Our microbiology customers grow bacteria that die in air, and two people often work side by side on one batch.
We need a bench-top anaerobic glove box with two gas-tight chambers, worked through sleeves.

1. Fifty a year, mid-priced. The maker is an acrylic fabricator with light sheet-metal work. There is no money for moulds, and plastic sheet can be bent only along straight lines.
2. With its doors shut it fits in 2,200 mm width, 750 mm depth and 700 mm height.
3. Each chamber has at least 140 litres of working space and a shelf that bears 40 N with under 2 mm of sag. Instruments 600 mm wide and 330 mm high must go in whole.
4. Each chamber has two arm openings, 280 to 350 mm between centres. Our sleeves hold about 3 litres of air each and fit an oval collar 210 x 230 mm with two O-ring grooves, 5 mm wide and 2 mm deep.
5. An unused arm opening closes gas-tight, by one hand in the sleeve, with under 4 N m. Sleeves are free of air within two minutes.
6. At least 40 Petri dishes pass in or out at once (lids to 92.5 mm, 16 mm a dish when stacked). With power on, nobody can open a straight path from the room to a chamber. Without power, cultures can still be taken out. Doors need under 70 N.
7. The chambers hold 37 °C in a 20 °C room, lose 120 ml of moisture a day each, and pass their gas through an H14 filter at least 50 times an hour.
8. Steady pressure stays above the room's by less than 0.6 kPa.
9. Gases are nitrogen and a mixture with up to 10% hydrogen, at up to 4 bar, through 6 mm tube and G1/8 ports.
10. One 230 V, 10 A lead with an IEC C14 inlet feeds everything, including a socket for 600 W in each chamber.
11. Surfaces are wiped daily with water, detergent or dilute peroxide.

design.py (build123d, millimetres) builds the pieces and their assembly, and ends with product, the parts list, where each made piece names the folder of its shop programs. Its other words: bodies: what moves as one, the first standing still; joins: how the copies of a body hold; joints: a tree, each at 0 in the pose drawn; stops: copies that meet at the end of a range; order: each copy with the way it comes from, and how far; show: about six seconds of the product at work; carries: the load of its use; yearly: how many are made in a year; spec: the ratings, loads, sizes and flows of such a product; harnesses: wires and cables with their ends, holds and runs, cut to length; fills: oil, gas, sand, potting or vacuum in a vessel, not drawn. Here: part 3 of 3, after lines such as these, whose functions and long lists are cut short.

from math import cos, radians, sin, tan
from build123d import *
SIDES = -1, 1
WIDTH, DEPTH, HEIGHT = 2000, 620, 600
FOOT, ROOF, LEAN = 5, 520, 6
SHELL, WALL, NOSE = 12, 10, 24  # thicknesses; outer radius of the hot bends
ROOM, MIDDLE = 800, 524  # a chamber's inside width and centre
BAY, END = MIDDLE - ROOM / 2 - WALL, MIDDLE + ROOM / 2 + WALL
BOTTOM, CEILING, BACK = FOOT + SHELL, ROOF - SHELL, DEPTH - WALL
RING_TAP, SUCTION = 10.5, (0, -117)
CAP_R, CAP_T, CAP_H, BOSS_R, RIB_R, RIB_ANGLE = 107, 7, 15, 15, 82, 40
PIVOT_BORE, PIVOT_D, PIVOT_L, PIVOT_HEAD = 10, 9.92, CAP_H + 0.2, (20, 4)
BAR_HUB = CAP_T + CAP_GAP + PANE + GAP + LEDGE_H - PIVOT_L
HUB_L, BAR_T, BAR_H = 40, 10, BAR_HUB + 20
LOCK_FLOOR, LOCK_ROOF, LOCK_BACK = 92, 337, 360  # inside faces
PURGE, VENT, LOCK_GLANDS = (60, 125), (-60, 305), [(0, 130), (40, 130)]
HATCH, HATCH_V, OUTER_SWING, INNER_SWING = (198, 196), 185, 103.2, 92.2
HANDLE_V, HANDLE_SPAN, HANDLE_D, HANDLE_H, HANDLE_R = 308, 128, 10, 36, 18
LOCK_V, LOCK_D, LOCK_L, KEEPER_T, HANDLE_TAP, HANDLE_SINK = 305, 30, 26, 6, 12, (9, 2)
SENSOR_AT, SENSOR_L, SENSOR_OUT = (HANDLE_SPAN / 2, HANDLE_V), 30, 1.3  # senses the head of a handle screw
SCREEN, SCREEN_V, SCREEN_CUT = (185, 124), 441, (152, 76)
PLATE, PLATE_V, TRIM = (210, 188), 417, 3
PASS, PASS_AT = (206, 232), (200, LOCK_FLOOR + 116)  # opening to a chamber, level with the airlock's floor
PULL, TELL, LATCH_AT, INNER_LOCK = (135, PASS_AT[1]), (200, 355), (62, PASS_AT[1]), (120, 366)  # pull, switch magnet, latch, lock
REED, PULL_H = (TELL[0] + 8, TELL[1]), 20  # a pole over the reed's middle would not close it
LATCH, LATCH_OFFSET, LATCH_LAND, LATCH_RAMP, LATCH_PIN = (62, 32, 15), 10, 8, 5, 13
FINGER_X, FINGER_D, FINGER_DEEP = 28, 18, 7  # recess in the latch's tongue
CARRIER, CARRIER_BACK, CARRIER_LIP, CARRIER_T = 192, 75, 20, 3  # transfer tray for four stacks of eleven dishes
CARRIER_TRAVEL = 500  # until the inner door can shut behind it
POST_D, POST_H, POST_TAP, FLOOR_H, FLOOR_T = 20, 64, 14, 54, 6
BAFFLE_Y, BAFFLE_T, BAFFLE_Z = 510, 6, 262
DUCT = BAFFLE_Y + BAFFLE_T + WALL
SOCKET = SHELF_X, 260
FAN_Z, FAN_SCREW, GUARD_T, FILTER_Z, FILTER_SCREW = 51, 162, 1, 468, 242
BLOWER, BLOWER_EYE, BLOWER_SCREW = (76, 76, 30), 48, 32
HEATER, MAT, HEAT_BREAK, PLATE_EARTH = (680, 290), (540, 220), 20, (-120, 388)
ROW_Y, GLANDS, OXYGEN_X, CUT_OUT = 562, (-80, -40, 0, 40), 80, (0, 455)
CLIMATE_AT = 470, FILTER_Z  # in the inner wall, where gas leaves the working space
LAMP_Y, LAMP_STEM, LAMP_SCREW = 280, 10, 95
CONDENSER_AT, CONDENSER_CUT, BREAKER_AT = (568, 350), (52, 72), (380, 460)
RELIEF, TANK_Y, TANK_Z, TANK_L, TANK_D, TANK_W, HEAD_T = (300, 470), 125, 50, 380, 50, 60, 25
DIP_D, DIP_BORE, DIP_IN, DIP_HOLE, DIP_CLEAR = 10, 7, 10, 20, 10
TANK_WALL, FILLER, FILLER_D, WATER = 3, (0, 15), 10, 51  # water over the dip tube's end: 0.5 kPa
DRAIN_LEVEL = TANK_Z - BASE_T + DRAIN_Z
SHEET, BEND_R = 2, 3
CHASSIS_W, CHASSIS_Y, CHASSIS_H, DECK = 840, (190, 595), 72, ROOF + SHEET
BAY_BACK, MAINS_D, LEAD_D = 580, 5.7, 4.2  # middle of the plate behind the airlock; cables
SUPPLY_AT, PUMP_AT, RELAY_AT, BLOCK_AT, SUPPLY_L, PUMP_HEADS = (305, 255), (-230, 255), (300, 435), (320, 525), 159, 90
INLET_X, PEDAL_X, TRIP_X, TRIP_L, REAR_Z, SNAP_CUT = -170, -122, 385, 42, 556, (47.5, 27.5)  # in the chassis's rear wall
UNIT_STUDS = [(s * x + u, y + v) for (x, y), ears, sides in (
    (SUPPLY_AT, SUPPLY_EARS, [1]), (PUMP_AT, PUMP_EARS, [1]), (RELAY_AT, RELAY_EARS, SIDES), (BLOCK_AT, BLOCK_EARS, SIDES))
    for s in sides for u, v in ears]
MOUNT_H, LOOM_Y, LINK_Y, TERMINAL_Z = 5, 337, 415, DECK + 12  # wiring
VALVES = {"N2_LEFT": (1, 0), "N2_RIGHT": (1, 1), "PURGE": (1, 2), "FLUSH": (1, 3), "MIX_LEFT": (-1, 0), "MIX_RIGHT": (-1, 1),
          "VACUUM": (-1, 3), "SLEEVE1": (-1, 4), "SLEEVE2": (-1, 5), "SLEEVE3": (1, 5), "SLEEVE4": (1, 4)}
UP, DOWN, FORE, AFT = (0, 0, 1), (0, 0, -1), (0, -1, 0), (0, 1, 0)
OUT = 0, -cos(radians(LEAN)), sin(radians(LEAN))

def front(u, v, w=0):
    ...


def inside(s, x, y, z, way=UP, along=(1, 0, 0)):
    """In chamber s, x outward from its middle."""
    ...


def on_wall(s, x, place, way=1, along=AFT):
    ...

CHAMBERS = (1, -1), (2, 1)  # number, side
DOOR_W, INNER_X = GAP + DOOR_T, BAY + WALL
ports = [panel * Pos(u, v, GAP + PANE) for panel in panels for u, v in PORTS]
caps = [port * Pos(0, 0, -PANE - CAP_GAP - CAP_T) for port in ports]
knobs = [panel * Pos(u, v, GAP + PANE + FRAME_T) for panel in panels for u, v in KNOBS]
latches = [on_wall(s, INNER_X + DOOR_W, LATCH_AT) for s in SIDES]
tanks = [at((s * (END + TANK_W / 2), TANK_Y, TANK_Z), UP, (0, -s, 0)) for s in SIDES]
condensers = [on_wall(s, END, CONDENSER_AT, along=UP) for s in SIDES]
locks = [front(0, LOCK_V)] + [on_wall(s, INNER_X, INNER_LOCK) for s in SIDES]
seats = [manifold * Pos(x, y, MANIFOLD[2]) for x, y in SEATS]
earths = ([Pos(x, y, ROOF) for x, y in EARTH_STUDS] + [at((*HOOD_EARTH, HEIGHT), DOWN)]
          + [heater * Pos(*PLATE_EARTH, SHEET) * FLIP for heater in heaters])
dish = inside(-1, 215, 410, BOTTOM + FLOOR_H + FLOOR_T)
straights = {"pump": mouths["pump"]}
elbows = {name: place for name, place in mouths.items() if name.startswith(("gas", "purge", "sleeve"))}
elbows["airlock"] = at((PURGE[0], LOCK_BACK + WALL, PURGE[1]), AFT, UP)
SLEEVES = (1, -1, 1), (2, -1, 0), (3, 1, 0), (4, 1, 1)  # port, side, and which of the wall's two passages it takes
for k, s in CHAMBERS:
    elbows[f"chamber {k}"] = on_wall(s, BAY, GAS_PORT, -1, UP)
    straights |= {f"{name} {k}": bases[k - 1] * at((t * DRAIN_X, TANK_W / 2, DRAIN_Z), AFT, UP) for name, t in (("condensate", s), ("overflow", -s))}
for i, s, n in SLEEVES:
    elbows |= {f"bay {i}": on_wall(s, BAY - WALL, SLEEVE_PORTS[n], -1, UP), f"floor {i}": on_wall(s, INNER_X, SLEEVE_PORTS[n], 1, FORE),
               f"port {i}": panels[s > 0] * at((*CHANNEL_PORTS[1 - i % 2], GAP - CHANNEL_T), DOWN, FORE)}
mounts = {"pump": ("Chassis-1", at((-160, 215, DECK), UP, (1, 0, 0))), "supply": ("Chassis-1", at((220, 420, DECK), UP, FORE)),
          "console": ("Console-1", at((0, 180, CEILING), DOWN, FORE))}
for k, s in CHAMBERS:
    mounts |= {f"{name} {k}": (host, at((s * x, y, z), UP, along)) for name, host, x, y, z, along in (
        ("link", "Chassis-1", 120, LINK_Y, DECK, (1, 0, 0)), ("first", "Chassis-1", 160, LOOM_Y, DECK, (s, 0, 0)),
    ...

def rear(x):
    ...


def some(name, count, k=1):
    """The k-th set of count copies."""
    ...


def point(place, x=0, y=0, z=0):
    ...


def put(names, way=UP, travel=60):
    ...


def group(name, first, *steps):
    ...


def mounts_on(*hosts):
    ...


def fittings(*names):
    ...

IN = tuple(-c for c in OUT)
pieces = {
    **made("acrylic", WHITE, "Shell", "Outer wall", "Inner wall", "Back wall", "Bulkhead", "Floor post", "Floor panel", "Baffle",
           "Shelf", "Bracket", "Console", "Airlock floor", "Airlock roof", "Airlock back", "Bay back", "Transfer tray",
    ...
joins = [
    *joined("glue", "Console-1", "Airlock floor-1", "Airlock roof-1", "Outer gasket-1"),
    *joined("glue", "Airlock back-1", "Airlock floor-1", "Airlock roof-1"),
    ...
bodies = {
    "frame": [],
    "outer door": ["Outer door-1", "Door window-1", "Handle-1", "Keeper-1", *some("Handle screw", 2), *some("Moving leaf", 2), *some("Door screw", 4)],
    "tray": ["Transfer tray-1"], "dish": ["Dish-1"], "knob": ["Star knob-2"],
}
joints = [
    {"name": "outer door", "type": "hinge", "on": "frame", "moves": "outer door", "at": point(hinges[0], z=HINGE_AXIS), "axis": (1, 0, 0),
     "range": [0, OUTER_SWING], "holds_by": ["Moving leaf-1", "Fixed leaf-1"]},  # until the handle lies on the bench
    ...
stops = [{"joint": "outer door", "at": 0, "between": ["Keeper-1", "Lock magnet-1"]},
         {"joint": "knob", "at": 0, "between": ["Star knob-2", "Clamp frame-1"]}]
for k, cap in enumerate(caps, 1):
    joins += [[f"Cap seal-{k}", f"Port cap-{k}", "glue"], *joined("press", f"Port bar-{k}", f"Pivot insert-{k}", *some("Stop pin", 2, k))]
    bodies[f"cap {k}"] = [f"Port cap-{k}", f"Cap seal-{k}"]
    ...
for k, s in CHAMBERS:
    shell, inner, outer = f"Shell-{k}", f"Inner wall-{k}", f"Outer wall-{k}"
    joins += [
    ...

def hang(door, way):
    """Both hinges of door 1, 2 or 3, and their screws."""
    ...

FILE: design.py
def chamber_steps(k, s):
    outward, inward, raised = (s, 0, 0), (-s, 0, 0), [(0, -60, 0), (0, 0, -150), (0, -500, 0)]
    pair = 2 * k - 1, 2 * k
    return [
        group(f"latch pivot {k}", f"Pivot-{k + 4}", put(f"O-ring-{k + 4}", inward)),
        group(f"latch seat {k}", f"Latch block-{k}", put(f"Pivot insert-{k + 4}", outward)),
        group(f"tongue {k}", f"Latch-{k}", put(f"Latch pin-{k}", inward)),
        group(f"door wall {k}", f"Inner wall-{k}",
              put([f"Inner rail-{k}", f"Inner gasket-{k}", *fittings(*[f"floor {i}" for i in pair])], outward), put(f"@latch seat {k}", outward),
              put(some("Wall boss", 2, k), inward),
              put([*fittings(f"chamber {k}", *[f"bay {i}" for i in pair]), f"Reed sensor-{k}", f"Climate probe-{k}"], inward),
              put([f"Inner door-{k}", f"Floor strip-{k}"], outward), *hang(k + 1, outward),
              put([f"Door pull-{k}", f"Door magnet-{k}", f"Keeper-{k + 1}"], outward), put(f"@tongue {k}", outward),
              put(f"@latch pivot {k}", outward), put(f"Lock magnet-{k + 1}", inward)),
        group(f"sump {k}", f"Tank base-{k}", put(f"Standpipe-{k}"), put(fittings(f"condensate {k}", f"overflow {k}"), AFT)),
        group(f"tank {k}", f"Tank head-{k}", put(f"Dip tube-{k}", DOWN), put(f"Tank tube-{k}", DOWN, 400), put(f"@sump {k}", DOWN, 80)),
        group(f"heater {k}", f"Heater plate-{k}", put(f"Earth stud-{k + 3}", FORE), put([f"Heater mat-{k}", f"Earth nut-{k + 3}"], AFT)),
        group(f"light {k}", f"Lamp-{k}", put(f"Lamp gasket-{k}"), put(some("Lamp spacer", 2, k))),
        group(f"baffle {k}", f"Baffle-{k}", put(some("Bracket", 3, k) + [f"Socket-{k}"], FORE), put([f"Shelf-{k}", *some("Cheek", 2, k)], FORE, 200),
              put(some("Socket screw", 2, k), AFT)),
        group(f"flange {k}", f"Front flange-{k}", put(some("Insert", 20, k), IN)),
        group(f"chamber {k}", f"Shell-{k}",
              put(f"Bulkhead-{k}", AFT, 120), put(f"Back wall-{k}", AFT),
              put(some("Duct post", 4, k), FORE, 640), {"put": mounts_on(f"Back wall-{k}"), "path": [(0, -60, 0), (0, 0, -60), (0, -580, 0)]},
              put([*some("Gland", 2, k), *some("Mains gland", 2, k), *mounts_on(f"Shell-{k}")]),
              {"put": some("Floor post", 8, k), "path": [(0, 0, 60), (s * 820, 0, 0)]},
              put(f"Outer wall-{k}", outward), put(f"@door wall {k}", inward), put(f"@flange {k}", OUT),
              put(some("Foot", 6, k), DOWN), put(f"@tank {k}", outward),
              put([*some("Cover post", 4, k), f"Relief valve-{k}", f"Vacuum breaker-{k}", f"Condenser-{k}"], outward),
              {"put": some("Condenser screw", 4, k), "path": [(-s * 80, 0, 0), (0, -640, 0)]},
              {"put": [f"Filter blower-{k}"], "path": [(0, 5, 0), (0, 0, -150), (0, -600, 0)]}, {"put": some("Blower screw", 2, k), "path": raised},
              {"put": [f"Fan-{k}"], "path": [(0, 0, 200), (0, -640, 0)]},
              *[{"put": names, "path": [(0, -22, 0), (0, 0, 100), (0, -520, 0)]} for names in ([f"Fan guard-{k}"], some("Fan screw", 2, k))],
              put(some("Ceramic spacer", 4, k), FORE, 600), put(f"@heater {k}", FORE, 600), put(some("Plate screw", 4, k), FORE, 600),
              {"put": [f"Filter-{k}"], "path": raised}, {"put": some("Filter screw", 2, k), "path": raised},
              {"put": [f"@light {k}"], "path": [(0, 0, -150), (0, -350, 0)]},
              put([f"Oxygen probe-{k}", f"Cut-out-{k}", f"Hood post-{k}", *some("Roof screw", 2, k)]),
              put(f"@baffle {k}", FORE, 600), put(some("Baffle screw", 4, k), FORE), put(f"Front gasket-{k}", OUT)),
    ]


def floor_steps(k, s):
    near, far = some("Floor panel", 2, k)
    return [group(f"catalyst {k}", f"Catalyst tray-{k}", put(some("Tray stud", 4, k)), put(some("Tray foot", 4, k), DOWN),
                  put([f"Catalyst-{k}", f"Carbon sachet-{k}"])),
            {"put": [f"@catalyst {k}"], "path": [(0, 0, 66), (0, -500, 0)]},
            {"put": [far], "path": [(0, 0, 10), (-s * 60, 0, 0), (0, -560, 0)]}, {"put": [near], "path": [(0, 0, 10), (0, -560, 0)]}]


def front_steps(k):
    pair = 2 * k - 1, 2 * k
    return [
        *[step for i in pair for step in (
            group(f"cap pivot {i}", f"Pivot-{i}", put(f"O-ring-{i}", OUT)),
            group(f"grip {i}", f"Port bar-{i}", put([f"Pivot insert-{i}", *some("Stop pin", 2, i)], IN)),
            group(f"closure {i}", f"Port cap-{i}", put(f"Cap seal-{i}", OUT)))],
        group(f"front {k}", f"Pane-{k}", put(f"Channel plate-{k}", IN), put(fittings(*[f"port {i}" for i in pair]), IN),
              put(some("Ring gasket", 2, k), OUT), put(some("Ring spacer", 12, k), OUT), put(some("Port ring", 2, k), OUT), put(some("Ring screw", 12, k), IN),
              *[step for i in pair for step in (put(f"@closure {i}", IN), put(f"@grip {i}", OUT), put(f"@cap pivot {i}", IN))]),
        put(f"@front {k}", OUT), put(f"Clamp frame-{k}", OUT), put(some("Star knob", 20, k), OUT),
    ]


valves = some("Valve", 6) + some("Sleeve valve", 5)
order = [
    *chamber_steps(1, -1), *chamber_steps(2, 1),
    group("door", "Outer door-1", put(["Door window-1", "Keeper-1"], IN), put("Handle-1", OUT), put(some("Handle screw", 2), IN)),
    group("airlock", "Console-1", put(["Screen plate-1", "Outer gasket-1", "Hinge rail-1"], OUT), put(some("Rail screw", 2), OUT),
          put(["Screen-1", "Screen glass-1"], OUT), put(some("Screen nut", 4), IN), put(mounts_on("Console-1"), DOWN),
          put(["Airlock floor-1", "Airlock roof-1"], AFT), put("Airlock back-1", AFT), put(["Relief valve-3", *fittings("airlock")], AFT),
          put(some("Gland", 2, 3)), put("Transfer tray-1", FORE, 340), put("@door", OUT), *hang(1, OUT),
          {"put": ["Lock magnet-1", "Door sensor-1"], "path": [[20 * c for c in IN], (2 * BAY, 0, 0)]}),
    *[group(f"cartridge {i}", valve, put(f"Valve O-ring-{i}", DOWN)) for i, valve in enumerate(valves, 1)],
    group("gas block", "Manifold-1", *[put(f"@cartridge {i}") for i in range(1, len(valves) + 1)], put(some("Gas inlet", 2), AFT),
          put(some("Gallery plug", 2), FORE), put(fittings("gas 1", "pump", "sleeve 1", "sleeve 2"), (-1, 0, 0)),
          put(["Sleeve limiter-1", *fittings("gas 2", "purge", "sleeve 3", "sleeve 4")], (1, 0, 0))),
    group("services", "Chassis-1", put(some("Stud", len(UNIT_STUDS)) + some("Earth stud", 2) + some("Standoff", 6), DOWN),
          {"put": ["@gas block"], "path": [(0, -24, 0), (0, 0, 100)]}, put(some("Manifold screw", 2) + ["Pedal socket-1"], AFT),
          put("Pedal nut-1", FORE, 430), put(["Mains inlet-1", *some("Socket breaker", 2)], AFT),
          put(["Control board-1", "Supply-1", "Pump-1", *some("Relay", 2), *some("Terminal block", 2), *mounts_on("Chassis-1")]),
          put(some("Nut", len(UNIT_STUDS)) + some("Earth nut", 2) + some("Board screw", 6))),
    {"put": ["@chamber 1"]}, put("@airlock", (1, 0, 0)), put("Bay back-1", (1, 0, 0)), put("@chamber 2", (1, 0, 0)),
    put("@services"), put(some("Chassis screw", 4)), put("Bay cover-1", AFT), put(some("Bay screw", 4), AFT),
    *floor_steps(1, -1), *floor_steps(2, 1), {"put": ["Dish-1"], "path": [(0, 0, 10), (0, -500, 0)]},
    *front_steps(1), *front_steps(2),
    group("left end", "Left cover-1", put("Sight strip-1", (1, 0, 0))), put("@left end", (-1, 0, 0), 80), put(some("Cover screw", 4, 1), (-1, 0, 0)),
    group("right end", "Right cover-1", put("Sight strip-2", (-1, 0, 0))), put("@right end", (1, 0, 0), 80), put(some("Cover screw", 4, 2), (1, 0, 0)),
    group("hood", "Hood-1", put("Earth stud-3"), put("Earth nut-3", DOWN), put("Name plate-1", FORE)), put("@hood", UP, 90), put(some("Hood screw", 2)),
]

# ---- Wires and hoses
# Terminals of bought units are points on their bodies

LEAD, FLEX, HOSE = ("2x0.25 cable", LEAD_D), ("3x0.75 silicone cable", MAINS_D), ("PU hose 6x4", 6)
SENSOR_LEAD, BUS_LEAD = ("3x0.14 cable", LEAD_D), ("4x0.14 cable", LEAD_D)
WIRED = "Chassis screw-1"  # the step after which the units under the hood are connected
BUS = [("+24V", "red"), ("GND", "black"), ("A", "white"), ("B", "green")]


def load(net):
    return [("+24V", "red"), (net, "grey")]


def mains(live="L", neutral="N"):
    return [(live, "brown"), ("PE", "green-yellow"), (neutral, "blue")]


def plug(ref):
    return {"board": "Control board-1", "ref": ref, "keyed": "numbered sleeves and lengths", "after": WIRED}


def end(on, by, where, out, **more):
    return {"on": on, "by": by, "at": where, "out": out, **more}


def terminals(on, where, out, row=AFT, pitch=6, by="ferrule"):
    return end(on, by, where, out, row=row, pitch=pitch, after=WIRED)


def on_block(k, side, y):
    """Toward the middle (side -1) or away from it."""
    s = SIDES[k - 1]
    return terminals(f"Terminal block-{k}", (s * (BLOCK_AT[0] + side * 11), BLOCK_AT[1] + y, TERMINAL_Z), (s * side, 0, 0))


def on_breaker(k, side):
    s = SIDES[k - 1]
    return terminals(f"Socket breaker-{k}", (s * (TRIP_X + side * 12), CHASSIS_Y[1] + SHEET - TRIP_L, REAR_Z), FORE, (-s, 0, 0))


def on_supply(y):
    return terminals("Supply-1", (SUPPLY_AT[0] - SUPPLY_L / 2, SUPPLY_AT[1] + y, TERMINAL_Z), (-1, 0, 0), pitch=8)


def heading(place):
    return list(place.x_axis.direction)


def mouth(name):
    if name in elbows:
        return end(*fittings(name), "fitting", point(elbows[name], 21, 0, 14), heading(elbows[name]))
    return end(*fittings(name), "fitting", point(straights[name], z=21), list(straights[name].z_axis.direction))


def ties(d, *names, **more):
    return {name: {"tie": f"Tie mount-{i}", "at": point(place, z=MOUNT_H + d / 2), "along": heading(place), **more}
            for i, (name, (_, place)) in enumerate(mounts.items(), 1) if name in names}


def gland(copy, x, y=ROW_Y, z=ROOF, name="gland"):
    return {name: {"by": copy, "at": (x, y, z + 6), "along": UP}}


def wires(a, b, cores, amps, size="AWG24"):
    return [[net, f"{a}.{i}", f"{b}.{i}", f"{size} {colour}", amps] for i, (net, colour) in enumerate(cores, 1)]


def cable(kind, cores=(), amps=0, a="a", b="b"):
    return [{"kind": kind[0], "d": kind[1], "from": a, "to": b,
             "cores": [[net, str(i), str(i), colour, amps] for i, (net, colour) in enumerate(cores, 1)]}]


def harness(name, ends, runs, holds, after=WIRED, **content):
    return {"name": name, "after": after, "ends": ends, "holds": holds, "runs": runs, **content}


def link(name, a, via, b, holds=(), **more):
    return harness(name, {"a": a, "b": b}, [["a", *via, "b"]], dict(holds), **more)


def chamber_harnesses(k, s):
    (x, y), relay = RELAY_AT, f"Relay-{k}"
    first, second, third, last, duct, cold = (f"{name} {k}" for name in ("first", "second", "third", "last", "duct", "condenser"))
    socket_x, heater_x, fan_x, cold_x = (s * (MIDDLE + u) for u in GLANDS)
    return [
        harness(f"Chamber loom {k}",
                {**{f"j{i}": plug(f"J{k + 1}{i}") for i in (0, 1, 2, 4, 6)},
                 "relay": terminals(relay, (s * x, y - 22.5, TERMINAL_Z), FORE, (1, 0, 0), 10),
                 "fan": end(f"Fan-{k}", "screw", (s * MIDDLE - 190, DUCT + 32, FAN_Z + 22), UP),
                 "lamp": terminals(f"Lamp-{k}", (s * MIDDLE, LAMP_Y, ROOF + 10), UP, AFT, 3.5, "spring"),
                 "oxygen": terminals(f"Oxygen probe-{k}", (s * (MIDDLE + OXYGEN_X), ROW_Y, ROOF + 34), UP, (1, 0, 0), 3.5, "spring"),
                 "condenser": end(f"Condenser-{k}", "screw", point(condensers[k - 1], CONDENSER_CUT[1] / 2 - 1, 4 * s, -30), UP)},
                [*[[f"j{i}", length, first] for i, length in ((0, 95), (1, 95), (2, 80), (4, 90), (6, 105))],
                 {"via": [first, 102, second, 147, third, 230, (s * 500, 390, 528), last], "cover": "ties"},
                 [second, 95, "relay"], [third, 155, "lamp"], [last, 130, "oxygen"],
                 [last, 145, (fan_x, 535, 562), "gland", 370, (s * MIDDLE - 40, 595, 420), duct, 180, "fan"],
                 [last, 135, (cold_x, 535, 562), "cold gland", 235, cold, 185, "condenser"]],
                ties(8, first, second, third, last, after=WIRED) | ties(LEAD_D, duct, cold)
                | gland(f"Gland-{2 * k - 1}", fan_x) | gland(f"Gland-{2 * k}", cold_x, name="cold gland"), f"Fan screw-{2 * k}",
                wires=[*wires("j0", "relay", load(f"HEAT{k}"), 0.02), *wires("j2", "oxygen", BUS, 0.02), *wires("j4", "lamp", load(f"LAMP{k}"), 0.25)],
                cables=cable(LEAD, load(f"FAN{k}"), 0.46, "j1", "fan") + cable(LEAD, load(f"DRY{k}"), 0.75, "j6", "condenser")),
        link(f"Blower cable {k}", end(f"Fan-{k}", "screw", (s * MIDDLE - 178, DUCT + 32, FAN_Z + 22), UP), [225, f"blower {k}", 235],
             end(f"Filter blower-{k}", "lead", (s * MIDDLE - 25, DUCT + BLOWER[2], FILTER_Z - 25), AFT),
             ties(LEAD_D, f"blower {k}"), after=f"Fan screw-{2 * k}", cables=cable(LEAD, load(f"FAN{k}"), 0.21)),
        link(f"Climate cable {k}", plug(f"J{k + 1}3"), [250, (s * 75, 420, 550), (s * 62, 460, 515)],
             terminals(f"Climate probe-{k}", (s * (BAY - 34), *CLIMATE_AT), (-s, 0, 0), AFT, 3.5, "spring"), cables=cable(BUS_LEAD, BUS, 0.04)),
        link(f"Relay leads {k}", on_block(k, -1, -26), [50], terminals(relay, (s * (x - 18), y + 22.5, TERMINAL_Z), AFT, (-s, 0, 0), 10),
             wires=wires("a", "b", [("L", "brown"), (f"L{k}", "black")], 0.9, "0.75 mm2")),
        link(f"Cut-out leads {k}", on_block(k, 1, -26), [240], terminals(f"Cut-out-{k}", point(inside(s, *CUT_OUT, ROOF), z=34), UP),
             wires=wires("a", "b", [(f"L{k}", "black"), (f"MAT{k}", "brown")], 0.9, "0.75 mm2")),
        link(f"Heater cable {k}", on_block(k, 1, -3), [200, (s * 410, 500, 536), (s * 475, 530, 568), "gland", 170],
             end(f"Heater mat-{k}", "lead", (s * (MIDDLE - 10), BACK - POST_H + 7, BAFFLE_Z + MAT[1] / 2), UP),
             gland(f"Mains gland-{2 * k}", heater_x), after=f"@heater {k}", cables=cable(FLEX, mains(f"MAT{k}"), 0.9)),
        link(f"Plate bond {k}", end(f"Heater mat-{k}", "lead", (s * MIDDLE - 30, BACK - POST_H + 7, BAFFLE_Z + MAT[1] / 2 - 8), (-1, 0, 0)), [85],
             end(f"Earth stud-{k + 3}", "ring M4", point(earths[k + 2], z=SHEET), (1, 0, 0)), after=f"Earth nut-{k + 3}",
             wires=[["PE", "a.1", "b.1", "0.75 mm2 green-yellow silicone"]]),
        link(f"Breaker leads {k}", on_block(k, 1, 22), [60], on_breaker(k, -1), wires=wires("a", "b", mains(), 3, "1.0 mm2")),
        # its slack lets the baffle come forward to be unwired
        link(f"Socket cable {k}", on_breaker(k, 1), [130, (s * 420, 515, 570), "gland", 420, (s * (MIDDLE - 90), 534, 410), (s * (MIDDLE - 60), 532, 250)],
             end(f"Socket-{k}", "lead", (s * (MIDDLE + SOCKET[0] - 10), BAFFLE_Y + 18, SOCKET[1]), (-s, 0, 0)),
             gland(f"Mains gland-{2 * k - 1}", socket_x), after=f"Socket screw-{2 * k}", cables=cable(FLEX, mains(f"L_OUT{k}", f"N_OUT{k}"), 3)),
        link(f"Condensate hose {k}", end(f"Condenser-{k}", "fitting", point(condensers[k - 1], -45, 0, 18), DOWN), [525],
             mouth(f"condensate {k}"), cables=cable(HOSE)),
        link(f"Drain hose {k}", mouth(f"overflow {k}"), [445],  # goes on to a bottle under the bench
             {"by": "open", "at": (s * (END + 8), DEPTH, DRAIN_LEVEL), "out": FORE}, cables=cable(HOSE)),
    ]


DOWNWARD = {"J2": 78, "J4": 78, "J25": 82, "J35": 78, "J27": 90, "J37": 84}
harnesses = [
    harness("Mains",
            {"inlet": end("Mains inlet-1", "spade 4.8", (INLET_X, CHASSIS_Y[1] - 24, REAR_Z), FORE, row=(1, 0, 0), pitch=14),
             "block": on_block(1, -1, 24),
             **{name: end(f"Earth stud-{i}", "ring M4", point(earths[i - 1], z=SHEET), (way, 0, 0))
                for name, i, way in (("earth", 1, 1), ("bond", 2, -1), ("hood", 3, 1))}},
            [["inlet", 85, (-190, 548, 535), "earth"], ["inlet", 105, "fork", 54, "block"], ["bond", 145, "fork"],
             ["hood", 230, (-160, 490, 570), "fork"]], {"fork": {"at": (-255, 535, 540), "along": (-1, 0, 0)}},
            wires=[["L", "inlet.1", "block.1", "1.5 mm2 brown", 8.6], ["N", "inlet.3", "block.3", "1.5 mm2 blue", 8.6],
                   *[["PE", a, b, "1.5 mm2 green-yellow"] for a, b in (("inlet.2", "earth.1"), ("bond.1", "block.2"), ("hood.1", "block.2"))]]),
    link("Mains link", on_block(1, -1, -3), [225, "link 1", 242, "link 2", 240], on_block(2, -1, 24),
         ties(MAINS_D, "link 1", "link 2"), cables=cable(FLEX, mains(), 4.7)),
    link("Supply cable", on_block(2, -1, -3), [150, "supply", 170, (190, LOOM_Y, 545)], on_supply(25),
         ties(MAINS_D, "supply"), cables=cable(FLEX, mains(), 0.8)),
    link("Board supply", plug("J1"), [180], on_supply(-20), wires=wires("a", "b", [("VIN", "red"), BUS[1]], 5.5, "1.0 mm2")),
    link("Pump leads", plug("J3"), [140, "pump", 135], end("Pump-1", "lead", (PUMP_AT[0] - 40, PUMP_AT[1] - 21, DECK + 28), FORE),
         ties(3, "pump"), wires=wires("a", "b", load("PUMP"), 0.83)),
    *[link(f"Valve leads {i}", plug(f"J{40 + i}"), [235 - 27 * row], end(valve, "lead", point(seat, s * 8, 0, 20), (s, 0, 0)), wires=wires("a", "b", load(net), 0.08))
      for i, (valve, seat, (net, (s, row))) in enumerate(zip(valves, seats, VALVES.items()), 1)],
    link("Pedal leads", plug("J6"), [235], end("Pedal socket-1", "solder", point(rear(PEDAL_X), z=-13), FORE, row=(1, 0, 0), pitch=4),
         wires=wires("a", "b", [("PEDAL", "yellow"), BUS[1]], 0.01)),
    harness("Console loom",
            {**{ref: plug(ref) for ref in DOWNWARD},
             "screen": end("Screen-1", "lead", point(front(40, SCREEN_V, TRIM - 32)), IN),
             "lock": end("Lock magnet-1", "screw", point(locks[0], z=-LOCK_L), IN),
             **{f"lock{k}": end(f"Lock magnet-{k + 1}", "screw", point(locks[k], z=-LOCK_L), (-s, 0, 0)) for k, s in CHAMBERS},
             **{f"reed{k}": end(f"Reed sensor-{k}", "lead", (s * (BAY - 3), REED[0], REED[1] + 7), UP) for k, s in CHAMBERS}},
            [*[[ref, length, "fork"] for ref, length in DOWNWARD.items()], {"via": ["fork", 85, (0, 220, 503), "console"], "cover": "sleeve"},
             ["console", 140, "screen"], ["console", 180, "gland", 101, "lock"],
             *[["console", 220, (s * 50, 150, 460), f"reed{k}"] for k, s in CHAMBERS], *[["console", 210, f"lock{k}"] for k, _ in CHAMBERS]],
            {"fork": {"at": (0, 236, 535), "along": DOWN}} | ties(10, "console") | gland("Gland-5", *LOCK_GLANDS[0], LOCK_ROOF + WALL), "@airlock",
            wires=[*wires("J2", "screen", BUS, 0.25), *[wire for k, _ in CHAMBERS for wire in (
                *wires(f"J{k + 1}5", f"reed{k}", [(f"DOOR{k}", "yellow"), BUS[1]], 0.01), *wires(f"J{k + 1}7", f"lock{k}", load(f"LOCK{k}"), 0.13))]],
            cables=cable(LEAD, load("LOCK"), 0.13, "J4", "lock")),
    link("Sensor cable", plug("J7") | {"fitted_in_place": True}, [300, (-12, 222, 535), (-10, 220, 495), (35, 140, 410), "gland", 101],
         end("Door sensor-1", "lead", point(front(*SENSOR_AT, SENSOR_OUT - SENSOR_L)), IN),
         gland("Gland-6", *LOCK_GLANDS[1], LOCK_ROOF + WALL), after="@airlock", cables=cable(SENSOR_LEAD, [*BUS[:2], ("DOOR", "yellow")], 0.01)),
    *chamber_harnesses(1, -1), *chamber_harnesses(2, 1),
    link("Pump hose", mouth("pump"), [276, (-160, 440, 556)], end("Pump-1", "fitting", (PUMP_AT[0] + 36, PUMP_AT[1] + PUMP_HEADS / 2 + 12, DECK + 45), AFT), cables=cable(HOSE)),
    link("Exhaust hose", {"by": "open", "at": (-66, 520, 440), "out": UP}, [410, (-100, 520, 560), (-190, 450, 567)],  # out of the hood, into the open bay
         end("Pump-1", "fitting", (PUMP_AT[0] + 14, PUMP_AT[1] + PUMP_HEADS / 2 + 12, DECK + 45), AFT), cables=cable(HOSE)),
    *[link(f"Gas hose {k}", mouth(f"gas {k}"), [255], mouth(f"chamber {k}"), after="@chamber 2", cables=cable(HOSE)) for k, _ in CHAMBERS],
    link("Purge hose", mouth("purge"), [410], mouth("airlock"), cables=cable(HOSE)),

    *[link(f"Sleeve hose {i}", mouth(f"sleeve {i}"), [490 - 28 * n], mouth(f"bay {i}"), cables=cable(HOSE)) for i, _, n in SLEEVES],
    *[link(f"Floor hose {i}", mouth(f"floor {i}"), [(680, 830)[n], (s * 145, 250 - 40 * n, 25), (s * 330, 75 - 20 * n, 22), (s * (MIDDLE - 75 + 60 * n), 40, 26)],
           mouth(f"port {i}"), cables=cable(HOSE)) for i, s, n in SLEEVES],
]


# ---- Handling

def act(name, joint, grip, where, by, *curve):
    return {"act": name, "joint": joint, "from": curve[0][0], "to": curve[-1][0], "grip": grip, "at": where, "hold": "Shell-1",
            "by": by, "curve": curve, "source": "worked"}


handle, friction = point(front(0, HANDLE_V, DOOR_W + HANDLE_H)), "bought friction hinges"
acts = [
    act("door", "outer door", "Handle-1", handle, [friction, "bought holding magnet, released"], (0, 20), (2, 12), (45, 9), (OUTER_SWING, 7)),
    act("shut the door", "outer door", "Handle-1", handle, [friction, ["Outer door-1", "Outer gasket-1"]], (OUTER_SWING, 15), (45, 14), (2, 11), (0, 50)),
    act("turn the port bar", "bar 1", "Port bar-1", point(caps[0], 45, 0, PIVOT_L + BAR_HUB + BAR_T),
        [["Port bar-1", "Port ring-1"], ["O-ring-1", "Port cap-1"], "the seal's squeeze"], (0, 1500), (8, 1300), (35, 1200), (57, 60), (88, 60), (90, 500)),
    act("push the cap in", "cap 1", "Port cap-1", point(caps[0], 0, -RIB_R - 6, CAP_H),
        [["Port cap-1", "Pane-1"], "adhesion of the seal"], (0, 10), (3, 1.5), (8, 0.5), (60, 0.5)),
    act("turn the latch", "latch 1", "Latch-1", point(latches[0], FINGER_X, FINGER_D / 2, LATCH[2] - 3),
        [["Latch-1", "Inner door-1"], ["O-ring-5", "Latch-1"], "the gasket's squeeze"], (0, 450), (50, 400), (75, 60), (88, 60), (90, 300)),
    act("open the inner door", "inner door 1", "Door pull-1", point(on_wall(-1, INNER_X + DOOR_W, PULL), z=12),
        [friction], (0, 17), (3, 15), (INNER_SWING, 15)),
    act("draw the tray", "tray", "Transfer tray-1", (CARRIER_T / 2 - CARRIER / 2, PASS_AT[0], LOCK_FLOOR + CARRIER_LIP - 5),
        [["Transfer tray-1", "Airlock floor-1"]], (0, 1.2), (5, 0.5), (CARRIER_TRAVEL, 0.5)),
    act("lift", "dish", "Dish-1", point(dish, z=7), [], (0, 0.09), (50, 0.09)),
    act("undo a star knob", "knob", "Star knob-2", point(knobs[1], z=12), [["Star knob-2", "Clamp frame-1"], ["Star knob-2", "Insert-2"]],
        (0, 800), (45, 30), (450, 10), (3150, 5)),
]

product = {
    "name": "Dual anaerobic workstation", "yearly": 50,
    "pieces": pieces, "bodies": bodies, "joins": joins, "joints": joints, "stops": stops, "order": order, "harnesses": harnesses,
    "carries": [{"on": some("Shelf", 2), "newtons": 100}, {"on": some("Floor panel", 4), "newtons": 300}],
    "fills": [{"in": tank, "of": "water", "litres": 0.08} for tank in some("Tank tube", 2)],  # up to the standpipe's weir
    "spec": {"size": [WIDTH, 660, HEIGHT], "volts": 230, "watts": 1950, "bar": 0.005, "range_c": [15, 45], "meets": ["water"],
             "mates": [["Dish-1", "dish 90"], ["Manifold-1", "G1/8"]], "wetted": ["Dish-1", "Tank tube-1", "Tank base-1", "Dip tube-1", "Floor panel-1"],
             "hot": {copy: degrees for name, degrees in (("Heater mat", 80), ("Catalyst", 120)) for copy in some(name, 2)},
             "loads": [{"in": shell, "bar": 0.013} for shell in some("Shell", 2)], "acts": acts,
             # out through the relief tank; from a sleeve to its hose, where the pressure is a suction
             "flows": [{"of": "nitrogen", "bar": 0.005, "bore": 5, "in": point(tanks[0], 0, -TANK_W / 2 - WALL + 2, TANK_L + DIP_IN + DIP_BORE),
                        "out": point(tanks[0], *FILLER, TANK_L + HEAD_T - 2)},
                       {"of": "air", "bar": 0.07, "bore": 3, "in": point(ports[0], *SUCTION, 1), "out": point(elbows["port 1"], 18, 0, 14)}]},
    "show": [{"light": True, "seconds": 0.4}, {"move": {"outer door": 90}, "seconds": 1}, {"move": {"outer door": 0}, "seconds": 0.9},
             {"move": {f"bar {k}": 90 for k in (1, 2)}, "seconds": 0.8}, {"move": {f"cap {k}": 60 for k in (1, 2)}, "seconds": 0.8},
             {"move": {"latch 1": 90}, "seconds": 0.4}, {"move": {"inner door 1": 90}, "seconds": 0.8}, {"move": {"tray": 140}, "seconds": 0.9}],
}
